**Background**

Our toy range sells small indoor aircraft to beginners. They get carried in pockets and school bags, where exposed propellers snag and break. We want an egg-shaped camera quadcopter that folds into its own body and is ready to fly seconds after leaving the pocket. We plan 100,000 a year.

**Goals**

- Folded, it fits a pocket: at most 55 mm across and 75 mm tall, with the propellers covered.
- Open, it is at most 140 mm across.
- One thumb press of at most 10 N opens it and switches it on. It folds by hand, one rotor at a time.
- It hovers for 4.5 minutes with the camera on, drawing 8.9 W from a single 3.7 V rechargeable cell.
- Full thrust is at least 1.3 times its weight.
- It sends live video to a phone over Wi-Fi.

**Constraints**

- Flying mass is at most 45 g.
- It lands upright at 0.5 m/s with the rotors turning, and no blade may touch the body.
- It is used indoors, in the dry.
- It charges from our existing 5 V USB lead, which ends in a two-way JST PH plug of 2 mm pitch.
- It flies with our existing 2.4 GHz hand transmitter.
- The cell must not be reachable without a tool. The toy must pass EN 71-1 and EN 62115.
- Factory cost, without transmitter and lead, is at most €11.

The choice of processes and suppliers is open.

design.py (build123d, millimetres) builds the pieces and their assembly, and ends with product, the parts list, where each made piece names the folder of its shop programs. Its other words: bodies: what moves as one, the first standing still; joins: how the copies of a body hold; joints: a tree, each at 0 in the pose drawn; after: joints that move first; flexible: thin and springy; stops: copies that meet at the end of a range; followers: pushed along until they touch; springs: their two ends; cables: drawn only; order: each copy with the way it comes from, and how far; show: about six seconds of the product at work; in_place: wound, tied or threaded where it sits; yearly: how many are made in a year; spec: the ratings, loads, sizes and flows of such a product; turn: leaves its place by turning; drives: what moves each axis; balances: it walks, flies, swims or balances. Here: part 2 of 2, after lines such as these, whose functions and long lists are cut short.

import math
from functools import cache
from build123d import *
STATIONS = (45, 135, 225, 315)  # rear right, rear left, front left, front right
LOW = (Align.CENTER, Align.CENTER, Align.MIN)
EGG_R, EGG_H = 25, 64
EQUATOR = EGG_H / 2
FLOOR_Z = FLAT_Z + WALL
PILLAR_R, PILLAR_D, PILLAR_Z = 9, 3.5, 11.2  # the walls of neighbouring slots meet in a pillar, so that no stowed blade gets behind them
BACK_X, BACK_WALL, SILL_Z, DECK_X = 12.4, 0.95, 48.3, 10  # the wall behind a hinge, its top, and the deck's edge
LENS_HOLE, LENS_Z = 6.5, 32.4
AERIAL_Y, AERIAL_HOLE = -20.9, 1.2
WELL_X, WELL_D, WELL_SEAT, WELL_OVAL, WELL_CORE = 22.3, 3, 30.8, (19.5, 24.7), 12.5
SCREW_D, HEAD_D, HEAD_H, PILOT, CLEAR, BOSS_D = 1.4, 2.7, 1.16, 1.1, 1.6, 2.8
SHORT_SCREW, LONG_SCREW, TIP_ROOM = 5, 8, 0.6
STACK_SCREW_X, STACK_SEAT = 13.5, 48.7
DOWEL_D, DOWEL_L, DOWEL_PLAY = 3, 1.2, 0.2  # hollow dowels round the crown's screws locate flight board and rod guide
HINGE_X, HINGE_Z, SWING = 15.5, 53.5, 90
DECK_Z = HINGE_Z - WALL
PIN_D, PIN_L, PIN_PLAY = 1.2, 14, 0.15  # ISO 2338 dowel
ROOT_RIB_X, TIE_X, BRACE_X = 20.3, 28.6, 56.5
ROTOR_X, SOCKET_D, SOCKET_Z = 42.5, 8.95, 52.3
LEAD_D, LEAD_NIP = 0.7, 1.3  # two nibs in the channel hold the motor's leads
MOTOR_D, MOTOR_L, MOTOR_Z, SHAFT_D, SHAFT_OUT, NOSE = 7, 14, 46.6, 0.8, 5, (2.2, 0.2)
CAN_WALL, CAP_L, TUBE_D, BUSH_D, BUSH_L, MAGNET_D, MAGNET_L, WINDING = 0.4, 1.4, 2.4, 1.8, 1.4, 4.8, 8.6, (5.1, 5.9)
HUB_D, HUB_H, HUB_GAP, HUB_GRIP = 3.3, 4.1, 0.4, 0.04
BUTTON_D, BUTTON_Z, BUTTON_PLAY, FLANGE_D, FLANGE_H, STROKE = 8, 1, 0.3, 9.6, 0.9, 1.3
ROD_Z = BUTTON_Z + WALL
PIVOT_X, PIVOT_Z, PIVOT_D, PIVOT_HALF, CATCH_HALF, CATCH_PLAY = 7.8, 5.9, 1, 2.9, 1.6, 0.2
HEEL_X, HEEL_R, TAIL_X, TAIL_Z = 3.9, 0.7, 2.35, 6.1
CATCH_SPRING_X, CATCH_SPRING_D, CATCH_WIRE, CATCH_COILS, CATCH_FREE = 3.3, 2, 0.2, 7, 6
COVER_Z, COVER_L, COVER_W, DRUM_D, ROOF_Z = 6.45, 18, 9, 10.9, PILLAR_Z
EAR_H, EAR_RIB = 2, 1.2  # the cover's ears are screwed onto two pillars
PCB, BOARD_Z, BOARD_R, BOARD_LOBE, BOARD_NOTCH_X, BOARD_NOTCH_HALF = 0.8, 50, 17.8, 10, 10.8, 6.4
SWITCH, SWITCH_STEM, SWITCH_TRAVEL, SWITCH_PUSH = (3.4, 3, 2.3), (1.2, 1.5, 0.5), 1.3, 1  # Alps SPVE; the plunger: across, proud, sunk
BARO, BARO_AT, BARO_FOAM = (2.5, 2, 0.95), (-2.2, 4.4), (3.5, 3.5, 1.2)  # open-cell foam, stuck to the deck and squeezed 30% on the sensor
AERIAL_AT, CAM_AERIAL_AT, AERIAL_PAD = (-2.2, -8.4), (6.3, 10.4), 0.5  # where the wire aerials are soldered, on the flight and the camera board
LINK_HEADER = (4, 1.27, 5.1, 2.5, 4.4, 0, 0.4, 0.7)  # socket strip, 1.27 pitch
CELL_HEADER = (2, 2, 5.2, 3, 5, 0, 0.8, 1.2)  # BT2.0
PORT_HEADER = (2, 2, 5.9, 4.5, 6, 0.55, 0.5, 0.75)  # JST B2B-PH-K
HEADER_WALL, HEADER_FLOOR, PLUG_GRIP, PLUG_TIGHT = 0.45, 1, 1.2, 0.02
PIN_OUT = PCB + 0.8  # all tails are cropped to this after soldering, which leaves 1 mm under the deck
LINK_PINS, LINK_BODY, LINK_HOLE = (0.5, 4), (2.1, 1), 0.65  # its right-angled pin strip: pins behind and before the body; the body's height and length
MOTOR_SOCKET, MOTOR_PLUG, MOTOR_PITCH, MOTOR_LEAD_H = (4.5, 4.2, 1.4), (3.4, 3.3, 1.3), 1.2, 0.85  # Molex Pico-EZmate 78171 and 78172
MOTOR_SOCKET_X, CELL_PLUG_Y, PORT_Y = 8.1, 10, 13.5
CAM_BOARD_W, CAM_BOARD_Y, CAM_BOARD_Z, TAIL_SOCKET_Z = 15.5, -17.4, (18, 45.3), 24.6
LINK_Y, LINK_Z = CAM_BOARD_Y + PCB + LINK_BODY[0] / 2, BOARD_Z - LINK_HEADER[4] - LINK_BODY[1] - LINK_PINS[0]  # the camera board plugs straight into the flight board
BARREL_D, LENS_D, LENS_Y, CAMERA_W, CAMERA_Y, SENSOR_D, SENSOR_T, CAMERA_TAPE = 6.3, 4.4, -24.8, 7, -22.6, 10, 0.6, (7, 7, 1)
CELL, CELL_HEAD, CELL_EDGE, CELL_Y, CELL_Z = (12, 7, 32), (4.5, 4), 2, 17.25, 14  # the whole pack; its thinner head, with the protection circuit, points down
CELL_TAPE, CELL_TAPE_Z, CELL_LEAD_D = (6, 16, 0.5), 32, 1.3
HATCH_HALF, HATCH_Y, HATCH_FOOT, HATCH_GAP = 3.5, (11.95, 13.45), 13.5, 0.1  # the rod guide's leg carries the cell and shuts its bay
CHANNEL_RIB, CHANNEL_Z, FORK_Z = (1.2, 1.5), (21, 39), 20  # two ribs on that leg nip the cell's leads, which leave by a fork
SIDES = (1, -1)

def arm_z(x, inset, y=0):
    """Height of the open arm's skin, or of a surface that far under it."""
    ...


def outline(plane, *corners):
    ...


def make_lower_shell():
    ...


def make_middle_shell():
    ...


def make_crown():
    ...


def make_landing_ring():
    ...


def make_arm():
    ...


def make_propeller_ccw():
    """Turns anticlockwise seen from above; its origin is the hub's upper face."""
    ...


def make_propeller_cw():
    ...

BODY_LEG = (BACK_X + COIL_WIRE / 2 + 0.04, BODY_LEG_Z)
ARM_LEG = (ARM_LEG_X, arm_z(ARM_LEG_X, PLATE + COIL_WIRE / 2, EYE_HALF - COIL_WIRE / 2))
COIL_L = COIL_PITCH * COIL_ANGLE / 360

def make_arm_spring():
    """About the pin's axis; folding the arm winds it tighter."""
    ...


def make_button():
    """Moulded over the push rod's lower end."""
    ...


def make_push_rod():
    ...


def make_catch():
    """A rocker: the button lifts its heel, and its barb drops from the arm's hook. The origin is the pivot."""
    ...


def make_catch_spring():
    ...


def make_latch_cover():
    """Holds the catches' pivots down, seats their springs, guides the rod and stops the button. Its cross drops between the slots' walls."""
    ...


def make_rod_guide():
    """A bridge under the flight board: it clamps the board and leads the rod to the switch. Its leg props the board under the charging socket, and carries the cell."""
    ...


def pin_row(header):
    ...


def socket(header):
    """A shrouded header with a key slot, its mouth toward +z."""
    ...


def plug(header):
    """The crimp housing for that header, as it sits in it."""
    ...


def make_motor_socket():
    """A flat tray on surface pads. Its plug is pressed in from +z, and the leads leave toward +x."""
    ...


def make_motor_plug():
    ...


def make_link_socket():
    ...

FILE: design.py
def make_link_plug():
    """It stands on its board, and its pins turn toward +y."""
    _, _, width, _, _, _, pin, _ = LINK_HEADER
    with BuildPart() as body:
        with Locations((0, LINK_PINS[0] + LINK_BODY[1] / 2)):
            Box(width, LINK_BODY[1], LINK_BODY[0], align=LOW)
        with Locations(*[(x, -pin / 2, (LINK_BODY[0] + pin) / 2) for x, _ in pin_row(LINK_HEADER)]):
            Box(pin, pin, (LINK_BODY[0] + pin) / 2 + PIN_OUT, align=(Align.CENTER, Align.MIN, Align.MAX))
            Box(pin, pin / 2 + sum(LINK_PINS) + LINK_BODY[1], pin, align=(Align.CENTER, Align.MIN, Align.MAX))
    return body.part


def make_cell_socket():
    return socket(CELL_HEADER)


def make_cell_plug():
    return plug(CELL_HEADER)


def make_charging_socket():
    return socket(PORT_HEADER)


# Where the headers stand
MOTOR_SOCKET_AT = Location((MOTOR_SOCKET_X, 0, BOARD_Z), (180, 0, 0))
LINK_SOCKET_AT = Location((0, LINK_Y, BOARD_Z), (180, 0, 0))
CELL_SOCKET_AT = Location((0, CELL_PLUG_Y, BOARD_Z), (180, 0, 0))
PORT_AT = Location((0, PORT_Y, BOARD_Z + PCB))
CAM_BOARD_AT = Plane((0, CAM_BOARD_Y, EQUATOR), x_dir=(-1, 0, 0), z_dir=(0, 1, 0)).location
LINK_PLUG_AT = Pos(0, LINK_Z - EQUATOR, PCB)  # on the camera board


def pin_holes(header, place):
    return [tuple((place * Pos(x, y)).position)[:2] for x, y in pin_row(header)]


def flight_board_outline():
    with BuildSketch() as shape:
        Rectangle(2 * BOARD_R, BOARD_LOBE)
        Rectangle(BOARD_LOBE, 2 * BOARD_R)
        Rectangle(2 * BOARD_NOTCH_X + 0.5, 2 * BOARD_NOTCH_X + 0.5, rotation=STATIONS[0])
        Circle(BOARD_R - 0.2, mode=Mode.INTERSECT)
        with PolarLocations(BOARD_NOTCH_X + 5, 4, STATIONS[0]):
            RectangleRounded(10, 2 * BOARD_NOTCH_HALF, 0.6, mode=Mode.SUBTRACT)
    return shape.sketch


def make_flight_board():
    with BuildPart() as board:
        extrude(flight_board_outline(), amount=PCB)
        with BuildSketch():
            with Locations((-STACK_SCREW_X, 0), (STACK_SCREW_X, 0)):
                Circle((DOWEL_D + DOWEL_PLAY) / 2)
            for header, place in ((LINK_HEADER, LINK_SOCKET_AT), (CELL_HEADER, CELL_SOCKET_AT), (PORT_HEADER, PORT_AT)):
                with Locations(*pin_holes(header, place)):
                    Circle(header[7] / 2)
            with Locations(AERIAL_AT):
                Circle(AERIAL_PAD / 2)
        extrude(amount=PCB, mode=Mode.SUBTRACT)
    return board.part


def make_camera_board():
    with BuildPart() as board:
        with BuildSketch():
            with Locations((0, sum(CAM_BOARD_Z) / 2 - EQUATOR)):
                RectangleRounded(CAM_BOARD_W, CAM_BOARD_Z[1] - CAM_BOARD_Z[0], 0.6)
            with Locations(*pin_holes(LINK_HEADER, LINK_PLUG_AT)):
                Circle(LINK_HOLE / 2, mode=Mode.SUBTRACT)
            with Locations(CAM_AERIAL_AT):
                Circle(AERIAL_PAD / 2, mode=Mode.SUBTRACT)
        extrude(amount=PCB)
    return board.part


def block(sizes):
    with BuildPart() as body:
        Box(*sizes, align=LOW)
    return body.part


def make_switch_body():
    with BuildPart() as body:
        Box(*SWITCH, align=LOW)
        with Locations((0, 0, SWITCH[2] - SWITCH_STEM[2] - SWITCH_TRAVEL)):
            Cylinder(SWITCH_STEM[0] / 2 + 0.05, SWITCH[2], align=LOW, mode=Mode.SUBTRACT)
    return body.part


def make_switch_stem():
    with BuildPart() as stem:
        with Locations((0, 0, SWITCH[2] - SWITCH_STEM[2])):
            Cylinder(SWITCH_STEM[0] / 2, SWITCH_STEM[1] + SWITCH_STEM[2], align=LOW)
    return stem.part


def make_barometer():
    return block(BARO)


def make_barometer_foam():
    return block(BARO_FOAM)


def make_cell_tape():
    return block(CELL_TAPE)


def make_camera_tape():
    return block(CAMERA_TAPE)


def make_cell():
    with BuildPart() as cell:
        with BuildSketch(Plane.XY.offset(CELL_HEAD[1])):
            RectangleRounded(CELL[0], CELL[1], CELL_EDGE)
        extrude(amount=CELL[2] - CELL_HEAD[1])
        fillet(cell.faces().sort_by(Axis.Z)[-1].edges() + cell.faces().sort_by(Axis.Z)[0].edges(), 0.6)
        with BuildSketch():
            with Locations((0, (CELL_HEAD[0] - CELL[1]) / 2 + 0.1)):
                RectangleRounded(CELL[0] - 1, CELL_HEAD[0], CELL_EDGE)
        extrude(amount=CELL_HEAD[1] + 1)
    return cell.part


# The camera module looks along +z from the back of its sensor board
SENSOR_Y = CAM_BOARD_Y - CAMERA_TAPE[2]
CAMERA_L = SENSOR_Y - LENS_Y


def make_camera_sensor():
    with BuildPart() as board:
        Cylinder(SENSOR_D / 2, SENSOR_T, align=LOW)
    return board.part


def make_camera_barrel():
    with BuildPart() as body:
        with BuildSketch(Plane.XY.offset(SENSOR_T)):
            RectangleRounded(CAMERA_W, CAMERA_W, 0.8)
        extrude(amount=SENSOR_Y - CAMERA_Y - SENSOR_T)
        r = LENS_D / 2
        revolve(outline(Plane.XZ, (0, SENSOR_T), (BARREL_D / 2, SENSOR_T), (BARREL_D / 2, CAMERA_L), (r + 0.55, CAMERA_L), (r + 0.4, CAMERA_L - 0.25), (r, CAMERA_L - 0.25), (r, CAMERA_L - 0.9), (1.3, CAMERA_L - 0.9), (0.7, CAMERA_L - 1.4), (0, CAMERA_L - 1.4)), axis=Axis.Z)
    return body.part


def make_camera_lens():
    with BuildPart() as lens:
        with BuildSketch(Plane.XZ):
            with BuildLine():
                Polyline((0, CAMERA_L), (0, CAMERA_L - 0.9), (LENS_D / 2, CAMERA_L - 0.9), (LENS_D / 2, CAMERA_L - 0.45))
                TangentArc((0, CAMERA_L), (LENS_D / 2, CAMERA_L - 0.45), tangent=(1, 0))
            make_face()
        revolve(axis=Axis.Z)
    return lens.part


def turned(*corners):
    with BuildPart() as body:
        revolve(outline(Plane.XZ, *corners), axis=Axis.Z)
    return body.part


# The motor stands on its front face, shaft toward -z
TUBE_L = 1 + MAGNET_L


def make_motor_can():
    """The drawn can, with the inner tube that carries the magnet and the two bushes."""
    r, bore, shaft = MOTOR_D / 2, MOTOR_D / 2 - CAN_WALL, SHAFT_D / 2 + 0.02
    return turned((shaft, -NOSE[1]), (NOSE[0] / 2, -NOSE[1]), (NOSE[0] / 2, 0), (r - 0.25, 0), (r, 0.25), (r, MOTOR_L), (bore, MOTOR_L), (bore, CAN_WALL), (TUBE_D / 2, CAN_WALL), (TUBE_D / 2, TUBE_L), (shaft, TUBE_L), (shaft, TUBE_L - BUSH_L), (BUSH_D / 2, TUBE_L - BUSH_L), (BUSH_D / 2, BUSH_L), (shaft, BUSH_L))


def make_motor_magnet():
    return turned((TUBE_D / 2, 1), (MAGNET_D / 2, 1), (MAGNET_D / 2, TUBE_L), (TUBE_D / 2, TUBE_L))


def make_motor_cap():
    """The end cap with the thrust seat and two brushes."""
    bore = MOTOR_D / 2 - CAN_WALL
    with BuildPart() as cap:
        with Locations((0, 0, MOTOR_L - CAP_L)):
            Cylinder(bore, CAP_L, align=LOW)
            Cylinder(1.2, 0.6, align=LOW, mode=Mode.SUBTRACT)
        with Locations((0, 0, MOTOR_L - CAP_L - 1)):
            with PolarLocations(0.85, 2):
                Box(0.2, 3.6, 1, align=LOW)
    return cap.part


def make_motor_rotor():
    """Shaft, commutator and the self-supporting winding."""
    shaft, (inner, outer), top = SHAFT_D / 2, (d / 2 for d in WINDING), MOTOR_L - CAP_L + 0.6
    return turned((0, -SHAFT_OUT), (shaft - 0.1, -SHAFT_OUT), (shaft, 0.1 - SHAFT_OUT), (shaft, TUBE_L + 0.05), (0.9, TUBE_L + 0.05), (0.9, TUBE_L + 0.5), (inner, TUBE_L + 0.5), (inner, 0.9), (outer, 0.9), (outer, TUBE_L + 1.3), (0.7, TUBE_L + 1.3), (0.7, top - 0.4), (shaft, top - 0.4), (shaft - 0.2, top), (0, top))


def make_hinge_pin():
    with BuildPart() as pin:
        Cylinder(PIN_D / 2, PIN_L, align=LOW)
        chamfer(pin.edges().filter_by(GeomType.CIRCLE), 0.12)
    return pin.part


def screw(length):
    with BuildPart() as body:
        revolve(outline(Plane.XZ, (0, -length), (0.15, -length), (SCREW_D / 2, 1.12 - length), (SCREW_D / 2, 0), (HEAD_D / 2, 0), (HEAD_D / 2, 0.67), (0.95, HEAD_H), (0, HEAD_H)), axis=Axis.Z)
        with BuildSketch(Plane.XY.offset(HEAD_H)):
            Rectangle(1.5, 0.35)
            Rectangle(0.35, 1.5)
        extrude(amount=-0.6, mode=Mode.SUBTRACT)
    return body.part


def make_short_screw():
    return screw(SHORT_SCREW)


def make_long_screw():
    return screw(LONG_SCREW)


if __name__ == "__main__":
    turns = [Rot(0, 0, angle) for angle in STATIONS]
    arm, arm_spring, pin, catch, catch_spring = make_arm(), make_arm_spring(), make_hinge_pin(), make_catch(), make_catch_spring()
    can, magnet, cap, rotor = make_motor_can(), make_motor_magnet(), make_motor_cap(), make_motor_rotor()
    ccw, cw, short_screw, long_screw = make_propeller_ccw(), make_propeller_cw(), make_short_screw(), make_long_screw()
    motor_socket, motor_plug = make_motor_socket(), make_motor_plug()
    motor_at, hub_at = Pos(ROTOR_X, 0, MOTOR_Z), Pos(ROTOR_X, 0, MOTOR_Z - HUB_GAP)
    switch_at, camera_at = Location((0, 0, BOARD_Z), (180, 0, 0)), Location((0, SENSOR_Y, LENS_Z), (90, 0, 0))
    assembly = Compound(children=[
        Location() * make_lower_shell(),  # Lower shell-1
        Location() * make_middle_shell(),  # Middle shell-1
        Location() * make_crown(),  # Crown-1
        Location() * make_landing_ring(),  # Landing ring-1
        *[turn * arm for turn in turns],  # Arm
        *[turn * Location((HINGE_X, PIN_L / 2, HINGE_Z), (90, 0, 0)) * pin for turn in turns],  # Hinge pin
        *[turn * Pos(HINGE_X, 0, HINGE_Z) * arm_spring for turn in turns],  # Arm spring
        *[turn * motor_at * can for turn in turns],  # Motor can
        *[turn * motor_at * magnet for turn in turns],  # Motor magnet
        *[turn * motor_at * cap for turn in turns],  # Motor end cap
        *[turn * motor_at * rotor for turn in turns],  # Motor rotor
        turns[0] * hub_at * cw,  # Rear propeller CW-1
        turns[1] * hub_at * ccw,  # Rear propeller CCW-1
        turns[2] * hub_at * cw,  # Front propeller CW-1
        turns[3] * hub_at * ccw,  # Front propeller CCW-1
        Location() * make_button(),  # Button-1
        Pos(0, 0, ROD_Z) * make_push_rod(),  # Push rod-1
        *[turn * Pos(PIVOT_X, 0, PIVOT_Z) * catch for turn in turns],  # Catch
        *[turn * Pos(CATCH_SPRING_X, 0, TAIL_Z) * catch_spring for turn in turns],  # Catch spring
        Location() * make_latch_cover(),  # Latch cover-1
        Location() * make_rod_guide(),  # Rod guide-1

        Pos(0, 0, BOARD_Z) * make_flight_board(),  # Flight board-1
        switch_at * make_switch_body(),  # Power switch-1
        switch_at * make_switch_stem(),  # Switch stem-1
        Pos(*BARO_AT, BOARD_Z + PCB) * make_barometer(),  # Barometer-1
        Pos(*BARO_AT, DECK_Z - BARO_FOAM[2]) * make_barometer_foam(),  # Barometer foam-1
        *[turn * MOTOR_SOCKET_AT * motor_socket for turn in turns],  # Motor socket
        *[turn * MOTOR_SOCKET_AT * motor_plug for turn in turns],  # Motor plug
        LINK_SOCKET_AT * make_link_socket(),  # Link socket-1
        CAM_BOARD_AT * LINK_PLUG_AT * make_link_plug(),  # Link plug-1
        CELL_SOCKET_AT * make_cell_socket(),  # Cell socket-1
        CELL_SOCKET_AT * make_cell_plug(),  # Cell plug-1
        PORT_AT * make_charging_socket(),  # Charging socket-1
        Pos(0, CELL_Y, CELL_Z) * make_cell(),  # Cell-1
        Location((0, CELL_Y - CELL[1] / 2, CELL_TAPE_Z), (90, 0, 0)) * make_cell_tape(),  # Cell tape-1
        CAM_BOARD_AT * make_camera_board(),  # Camera board-1
        Location((0, CAM_BOARD_Y, LENS_Z), (90, 0, 0)) * make_camera_tape(),  # Camera tape-1
        camera_at * make_camera_sensor(),  # Camera sensor-1
        camera_at * make_camera_barrel(),  # Camera barrel-1
        camera_at * make_camera_lens(),  # Camera lens-1
        *[Pos(side * PILLAR_R, 0, PILLAR_Z + EAR_H) * long_screw for side in SIDES],  # Cover screw
        *[Location((side * WELL_X, 0, WELL_SEAT), (180, 0, 0)) * short_screw for side in SIDES],  # Shell screw
        *[Location((side * STACK_SCREW_X, 0, STACK_SEAT), (180, 0, 0)) * long_screw for side in SIDES],  # Crown screw
    ])


def at(k, x, y, z):
    """A point or direction of station k in the product's frame."""
    turn = math.radians(STATIONS[k - 1])
    return [x * math.cos(turn) - y * math.sin(turn), x * math.sin(turn) + y * math.cos(turn), z]


def numbered(name, count=4):
    return [f"{name}-{k}" for k in range(1, count + 1)]


def plug_end(header, place, way):
    """Where a lead leaves its plug."""
    return list((place * Pos(*pin_row(header)[way], header[4] + PLUG_GRIP)).position)


def motor_lead(k, way, colour):
    """From the end cap along the channel under the arm, in a loop under the hinge and over the sill to the plug."""
    y, end = (way - 0.5) * LEAD_D, (MOTOR_SOCKET_X + MOTOR_SOCKET[0] / 2, (way - 0.5) * MOTOR_PITCH, BOARD_Z - MOTOR_LEAD_H)
    along = [[f"arm {k}", at(k, x, y, arm_z(x, inset)), at(k, -1, 0, -fall)] for x, inset, fall in ((33, 2, 0.13), (TIE_X, 1.9, 0.22), (ROOT_RIB_X + 1.2, 2, 0.6), (ROOT_RIB_X - 1.9, 3, 1.5))]
    return {"d": LEAD_D, "finish": f"{colour} plastic", "through": [[f"arm {k}", at(k, ROTOR_X - MOTOR_D / 2, y, MOTOR_Z + MOTOR_L - 0.4), at(k, -1, 0, 0)], *along, *[["frame", at(k, x, *end[1:]), at(k, -1, 0, 0)] for x in (BACK_X, end[0])]]}


def fixed_lead(d, finish, *way):
    return {"d": d, "finish": finish, "through": [["frame", list(spot), list(heading)] for spot, heading in way]}


def cell_lead(way, colour):
    """From the cell's protection circuit through the fork, and up between the ribs to the plug."""
    x, y = (way - 0.5) * CELL_LEAD_D, HATCH_Y[0] - CELL_LEAD_D / 2
    return fixed_lead(CELL_LEAD_D, f"{colour} plastic", ((x, CELL_Y - CELL[1] / 2 + 0.1, CELL_Z + 1.5), (0, -1, 0.6)), ((x, y + 0.15, CHANNEL_Z[0]), UP), ((x, y, CHANNEL_Z[1] - 1.5), UP), (plug_end(CELL_HEADER, CELL_SOCKET_AT, way), UP))


FOUR = (1, 2, 3, 4)
PROPELLERS = dict(zip(FOUR, ("Rear propeller CW-1", "Rear propeller CCW-1", "Front propeller CW-1", "Front propeller CCW-1")))
SPIN = dict(zip(FOUR, (-1, 1, -1, 1)))
LEAD_COLOURS = {-1: ("blue", "red"), 1: ("black", "white")}  # by hand: minus in way 2 of the plug, plus in way 1
WHITE, IVORY = "#f2f2f0 plastic", "#ece6d4 plastic"
MOTOR = "coreless brushed DC motor 7 x 14, 3.7 V, 45000 rpm, 1.1 A, with leads and plug, half of them CW (red and blue leads) and half CCW (white and black)"
CAMERA = "USB camera module 640 x 480, 3.3 V, with flexible tail"
DETECTOR = "Alps SPVE plunger detector switch 3.4 x 3, 3.8 high, 0.3 N, makes after 0.4 of its 1.3 travel"
UP, DOWN = [0, 0, 1], [0, 0, -1]

product = {
    "name": "Folding egg camera quadcopter (toy drone)",
    "yearly": 100000,
    "balances": True,
    "pieces": {
        "Lower shell": {"folder": "lower_shell", "material": "ABS", "finish": WHITE},
        "Middle shell": {"folder": "middle_shell", "material": "ABS", "finish": WHITE},
        "Crown": {"folder": "crown", "material": "ABS", "finish": WHITE},
        "Landing ring": {"folder": "landing_ring", "material": "ABS", "finish": WHITE},
        "Arm": {"folder": "arm", "material": "ABS", "finish": WHITE},
        "Front propeller CW": {"folder": "propeller_cw", "material": "PP", "finish": WHITE},
        "Front propeller CCW": {"folder": "propeller_ccw", "material": "PP", "finish": WHITE},
        "Rear propeller CW": {"folder": "propeller_cw", "material": "PP", "finish": "#2c2c2c plastic"},
        "Rear propeller CCW": {"folder": "propeller_ccw", "material": "PP", "finish": "#2c2c2c plastic"},
        "Button": {"folder": "button", "material": "ABS", "finish": WHITE},
        "Catch": {"folder": "catch", "material": "acetal (POM)", "finish": WHITE},
        "Latch cover": {"folder": "latch_cover", "material": "ABS", "finish": WHITE},
        "Rod guide": {"folder": "rod_guide", "material": "ABS", "finish": WHITE},
        "Push rod": {"folder": "push_rod", "material": "stainless steel 304", "finish": "stainless steel"},
        "Arm spring": {"folder": "arm_spring", "material": "spring steel", "finish": "steel", "flexible": True},
        "Catch spring": {"folder": "catch_spring", "material": "spring steel", "finish": "steel"},
        "Flight board": {"folder": "flight_board", "material": "FR4", "finish": "green paint"},  # solder mask, as on the camera's boards
        "Camera board": {"folder": "camera_board", "material": "FR4", "finish": "green paint"},
        "Barometer foam": {"folder": "barometer_foam", "material": "foam", "finish": "black foam"},
        "Cell tape": {"folder": "cell_tape", "material": "foam", "finish": "black foam"},
        "Camera tape": {"folder": "camera_tape", "material": "foam", "finish": "black foam"},
        "Hinge pin": {"bought": f"ISO2338 {PIN_D}x{PIN_L}"},
        "Cover screw": {"bought": f"TAPPING {SCREW_D}x{LONG_SCREW}"},
        "Shell screw": {"bought": f"TAPPING {SCREW_D}x{SHORT_SCREW}"},
        "Crown screw": {"bought": f"TAPPING {SCREW_D}x{LONG_SCREW}"},
        "Motor can": {"bought": MOTOR, "material": "steel", "finish": "#e6e6e4 paint", "grams": 1.05},  # light, matt plating
        "Motor magnet": {"bought": MOTOR, "material": "steel", "finish": "nickel", "grams": 0.8},
        "Motor end cap": {"bought": MOTOR, "material": "PA6", "finish": "black plastic", "grams": 0.05},
        "Motor rotor": {"bought": MOTOR, "material": "copper", "finish": "steel", "grams": 0.45},
        "Cell": {"bought": "lithium-polymer cell 701230, 3.7 V 0.2 Ah 25C (50C in bursts), with protection circuit and thermistor cut-out, 32 long in all", "finish": "aluminium", "grams": 5.3},
        "Camera sensor": {"bought": CAMERA, "material": "FR4", "finish": "green paint", "grams": 0.15},
        "Camera barrel": {"bought": CAMERA, "material": "PC", "finish": "black plastic", "grams": 0.3},
        "Camera lens": {"bought": CAMERA, "material": "glass", "finish": "clear", "grams": 0.03},
        "Power switch": {"bought": DETECTOR, "material": "PA6", "finish": "dark grey plastic", "grams": 0.05},
        "Switch stem": {"bought": DETECTOR, "material": "PA6", "finish": "black plastic", "grams": 0.01},
        "Barometer": {"bought": "BMP280 pressure sensor, 3 V", "finish": "steel", "grams": 0.01},
        "Motor socket": {"bought": "Pico-EZmate 78171-0002 header, 2 ways, 1.2 pitch, 2.5 A", "material": "PA6", "finish": IVORY, "grams": 0.04},
        "Motor plug": {"bought": "Pico-EZmate 78172-0002 plug, 2 ways, 2.5 A", "material": "PA6", "finish": "black plastic", "grams": 0.03},
        "Link socket": {"bought": "socket strip, 4 ways, 1.27 pitch, 1 A", "material": "PA6", "finish": "black plastic", "grams": 0.1},
        "Link plug": {"bought": "right-angled pin strip, 4 ways, 1.27 pitch, 1 A", "material": "PA6", "finish": "black plastic", "grams": 0.06},
        "Cell socket": {"bought": "BT2.0 header, 2 ways, 2 pitch, 9 A", "material": "PA6", "finish": IVORY, "grams": 0.2},
        "Cell plug": {"bought": "BT2.0 plug, 2 ways, 9 A", "material": "PA6", "finish": IVORY, "grams": 0.15},
        "Charging socket": {"bought": "JST B2B-PH-K header, 2 ways, 2 pitch", "material": "PA6", "finish": IVORY, "grams": 0.11},
    },
    "bodies": {
        "frame": [],
        "button": ["Button-1", "Push rod-1"],
        "switch": ["Switch stem-1"],
        **{f"catch {k}": [f"Catch-{k}"] for k in FOUR},
        **{f"arm {k}": [f"Arm-{k}", f"Arm spring-{k}", f"Motor can-{k}", f"Motor magnet-{k}", f"Motor end cap-{k}"] for k in FOUR},
        **{f"rotor {k}": [f"Motor rotor-{k}", PROPELLERS[k]] for k in FOUR},
    },
    "joins": [
        ["Middle shell-1", "Lower shell-1", "snap"],
        ["Landing ring-1", "Lower shell-1", "glue"],
        ["Button-1", "Push rod-1", "overmould"],
        *[[f"Motor can-{k}", f"Arm-{k}", "press"] for k in FOUR],
        *[[PROPELLERS[k], f"Motor rotor-{k}", "press"] for k in FOUR],
        *[[part, "Flight board-1", "solder"] for part in (*numbered("Motor socket"), "Link socket-1", "Cell socket-1", "Charging socket-1", "Power switch-1", "Barometer-1")],
        ["Link plug-1", "Camera board-1", "solder"],
        # Plugs hold by their contacts' springs and a detent
        *[[f"Motor plug-{k}", f"Motor socket-{k}", "press"] for k in FOUR],
        ["Link plug-1", "Link socket-1", "press"],
        ["Cell plug-1", "Cell socket-1", "press"],
        ["Barometer foam-1", "Middle shell-1", "glue"],
        ["Cell tape-1", "Cell-1", "glue"],
        ["Cell tape-1", "Rod guide-1", "glue"],
        ["Camera tape-1", "Camera board-1", "glue"],
        ["Camera tape-1", "Camera sensor-1", "glue"],
    ],
    "joints": [
        {"name": "button", "type": "slide", "on": "frame", "moves": "button", "at": [0, 0, FLOOR_Z], "axis": UP, "range": [0, STROKE]},
        {"name": "switch", "type": "slide", "on": "frame", "moves": "switch", "at": [0, 0, BOARD_Z - SWITCH[2]], "axis": UP, "range": [0, SWITCH_TRAVEL]},
        *[{"name": f"catch {k}", "type": "hinge", "on": "frame", "moves": f"catch {k}", "at": at(k, PIVOT_X, 0, PIVOT_Z), "axis": at(k, 0, 1, 0), "range": [0, 19]} for k in FOUR],
        # Only opening needs the button; a closing arm's hook pushes its own catch down by their ramps
        *[{"name": f"fold {k}", "type": "hinge", "on": "frame", "moves": f"arm {k}", "at": at(k, HINGE_X, 0, HINGE_Z), "axis": at(k, 0, 1, 0), "range": [0, SWING], "after": {"button": STROKE}} for k in FOUR],
        *[{"name": f"rotor {k}", "type": "hinge", "on": f"arm {k}", "moves": f"rotor {k}", "at": at(k, ROTOR_X, 0, MOTOR_Z), "axis": [0, 0, SPIN[k]]} for k in FOUR],
    ],
    "stops": [
        {"joint": "button", "at": 0, "between": ["Button-1", "Lower shell-1"]},
        {"joint": "button", "at": STROKE, "between": ["Button-1", "Latch cover-1"]},
        *[{"joint": f"fold {k}", "at": 0, "between": [f"Arm-{k}", "Middle shell-1"]} for k in FOUR],
        *[{"joint": f"fold {k}", "at": SWING, "between": [f"Arm-{k}", "Lower shell-1"]} for k in FOUR],
    ],
    "followers": [
        {"joint": "switch", "between": ["Switch stem-1", "Push rod-1"], "toward": -1},
        *[{"joint": f"catch {k}", "between": [f"Catch-{k}", "Button-1"], "toward": -1} for k in FOUR],
    ],
    "springs": [
        *[{"copy": f"Arm spring-{k}", "from": ["frame", at(k, BODY_LEG[0], -COIL_L / 2, BODY_LEG[1])], "to": [f"arm {k}", at(k, ARM_LEG[0], COIL_L / 2, ARM_LEG[1])]} for k in FOUR],
        *[{"copy": f"Catch spring-{k}", "from": ["frame", at(k, CATCH_SPRING_X, 0, ROOF_Z)], "to": [f"catch {k}", at(k, CATCH_SPRING_X, 0, TAIL_Z)]} for k in FOUR],
    ],
    "drives": [{"joint": f"rotor {k}", "by": [f"Motor can-{k}", f"Motor rotor-{k}"], "rated": 0.0006, "peak": 0.0015, "speed": 45000 * 6} for k in FOUR],
    # A motor has 0.62 mN m/A and 1.15 ohm. It takes 0.66 A at 2.8 V in a hover (31000 rpm), 1 A at full throttle (38500 rpm, 0.58 mN m, 15 g of thrust) and 2.5 A at its peak.
    # VBAT: the cell, 3.7 V; 2.4 A in a hover, 4.4 A at full throttle, and 8 A for moments if all four motors start at once. Two 22 AWG leads to J5 (9 A).
    # The charger U5 takes 5 V from the USB lead at J6 and gives the cell 0.28 A; the controller reads its status, lights the red LED until the cell is full, and keeps the motors off while the lead is in.
    # +3V: U4 on the flight board, 30 mA, for the controller and radio U1, the inertial sensor U2 and the barometer U3.
    # AMP_VS: +3V through the switch Q5, 0.5 mA, for the current amplifiers U6 and U7. The controller shuts it and the camera board off while it sleeps.
    # +3V3: U3 on the camera board, 0.5 A, behind the step-up converter U4 (3.6 V from 2.2 V up), for the Wi-Fi chip, its flash and the camera (0.42 A); VBAT, ground, enable and the command line reach it from J7.
    # Motors 1 to 4: VBAT and the low-side switches Q1 to Q4 (5.7 A each) with their flyback diodes and suppression capacitors; two 28 AWG leads each to J1 to J4 (2.5 A).
    # All four sockets have VBAT on pin 1 and the switch on pin 2; a motor's own hand sets its direction.
    # Their current returns through the shunts R18 and R19: U6 and U7 amplify their 50 mV to 1 V, which the controller samples while the switches are on; it holds the sum to 5 A, and stops all four if one is blocked or an arm is folded.
    # The rod presses SW1 by 1 mm. That resets the controller in hardware: its pins float, and pull-downs shut all four switches. It restarts disarmed, awake or asleep by turns. No brakes or encoders.
    "cables": [
        *[motor_lead(k, way, colour) for k in FOUR for way, colour in enumerate(LEAD_COLOURS[SPIN[k]])],
        *[cell_lead(way, colour) for way, colour in enumerate(("red", "black"))],
        # The camera's flat tail, down into its socket
        fixed_lead(0.2, "#c8791e plastic", ((0, SENSOR_Y - SENSOR_T / 2, LENS_Z - SENSOR_D / 2), DOWN), ((0, CAM_BOARD_Y - 0.7, TAIL_SOCKET_Z), DOWN)),
        # The Wi-Fi aerial ends in the hole above the lens; the control receiver's lies in the crown. Each is a quarter wave
        fixed_lead(0.4, "white plastic", ((-CAM_AERIAL_AT[0], CAM_BOARD_Y, EQUATOR + CAM_AERIAL_AT[1]), (0, -1, 0)), ((-5.5, -21, 39.6), (0.6, -0.4, -1)), ((0, -22, 37.8), (1, 0, 0)), ((5.5, -21, 41), UP), ((2.5, -20.6, 45.3), (-1, 0, 0.8)), ((0, AERIAL_Y, 48.8), UP)),
        fixed_lead(0.4, "white plastic", ((*AERIAL_AT, BOARD_Z + PCB), UP), ((-8, -2, 57.5), (-0.3, 1, 0.1)), ((-2, 7, 58), (1, 0.3, 0)), ((4, 6, 58), (1, -0.6, 0))),
    ],
    "order": [
        {"group": "plunger", "steps": [{"put": ["Push rod-1"]}, {"put": ["Button-1"], "in_place": "poured"}]},  # injection-moulded round the rod's head
        *[{"group": f"latch {k}", "steps": [{"put": [f"Catch-{k}"]}, {"put": [f"Catch spring-{k}"], "from": UP, "travel": 3}]} for k in FOUR],
        {"group": "lower half", "steps": [
            {"put": ["Lower shell-1"]},
            {"put": ["Landing ring-1"], "from": DOWN, "travel": 8},
            {"put": ["@plunger"], "from": UP, "travel": 34},
            *[{"put": [f"@latch {k}"], "from": UP, "travel": 44} for k in FOUR],
            {"put": ["Latch cover-1"], "from": UP, "travel": 42},
            {"put": numbered("Cover screw", 2), "from": UP, "travel": 44}]},
        {"group": "camera", "steps": [
            {"put": ["Camera board-1"]},
            {"put": ["Link plug-1"], "from": [0, 1, 0], "travel": 4},
            {"put": ["Camera tape-1"], "from": [0, -1, 0], "travel": 4},
            {"put": ["Camera sensor-1", "Camera barrel-1", "Camera lens-1"], "from": [0, -1, 0], "travel": 4}]},
        {"group": "carrier", "steps": [
            {"put": ["Rod guide-1"]},
            {"put": ["Cell tape-1"], "from": [0, 1, 0], "travel": 5},
            {"put": ["Cell-1"], "from": [0, 1, 0], "travel": 5}]},
        {"group": "board", "steps": [
            {"put": ["Flight board-1"]},
            {"put": ["Barometer-1", "Charging socket-1"], "from": UP, "travel": 4},
            {"put": ["Power switch-1", "Switch stem-1"], "from": DOWN, "travel": 4},
            {"put": [*numbered("Motor socket"), "Link socket-1", "Cell socket-1"], "from": DOWN, "travel": 6}]},
        *[{"group": f"wing {k}", "steps": [
            {"put": [f"Arm-{k}"]},
            {"put": [f"Motor can-{k}", f"Motor magnet-{k}", f"Motor end cap-{k}", f"Motor rotor-{k}"], "from": DOWN, "travel": 15},
            {"put": [f"Arm spring-{k}"], "from": DOWN, "travel": 10},
            {"put": [f"Hinge pin-{k}"], "from": at(k, 0, 1, 0), "travel": PIN_L}]} for k in FOUR],
        {"put": ["Middle shell-1"]},
        {"put": ["Barometer foam-1"], "from": DOWN, "travel": 28},
        # A wing goes in half folded, so that its spring's leg, parked on the arm's root, passes the sill. Let open, it rests on its stops and stays there without the crown
        *[{"put": [f"@wing {k}"], "turn": {"at": at(k, HINGE_X, 0, HINGE_Z), "axis": at(k, 0, 1, 0), "angle": 50}, "from": UP, "travel": 40} for k in FOUR],
        {"put": ["Crown-1"], "from": UP, "travel": 12},
        {"put": ["@board"], "from": DOWN, "travel": 32},
        {"put": ["@carrier"], "from": DOWN, "travel": 25},
        {"put": numbered("Crown screw", 2), "from": DOWN, "travel": 36},
        # A motor's plug hangs on its leads in the slot: it slides in through the sill's notch, and is pressed up into its socket
        *[{"put": [f"Motor plug-{k}"], "path": [[0, 0, -1.25], at(k, 22, 0, 0)]} for k in FOUR],
        {"put": ["Cell plug-1"], "path": [[0, 0, -4.5], [0, -3, 0], [0, 0, -32]]},
        {"put": ["@camera"], "from": DOWN, "travel": 37},
        {"put": ["@lower half"], "from": DOWN, "travel": 34},  # no lead runs between the halves
        {"put": numbered("Shell screw", 2), "from": DOWN, "travel": 36},
        {"put": list(PROPELLERS.values()), "from": DOWN, "travel": 7},
    ],
    "show": [
        {"move": {"button": STROKE}, "seconds": 0.2},
        {"move": {f"fold {k}": SWING for k in FOUR}, "seconds": 1.2},
        {"move": {"button": 0}, "seconds": 0.5},
        {"move": {"button": STROKE}, "seconds": 0.5},
        {"move": {f"fold {k}": 0 for k in FOUR}, "seconds": 0.5},
        {"move": {"button": 0}, "seconds": 0.2},
        {"light": True, "seconds": 0.4},
        {"move": {f"rotor {k}": 2880 for k in FOUR}, "seconds": 3, "steady": True},
    ],
    "spec": {"size": [None, None, EGG_H], "grams": 36, "volts": 3.7, "watts": 8.9, "run_hours": 0.075},
}
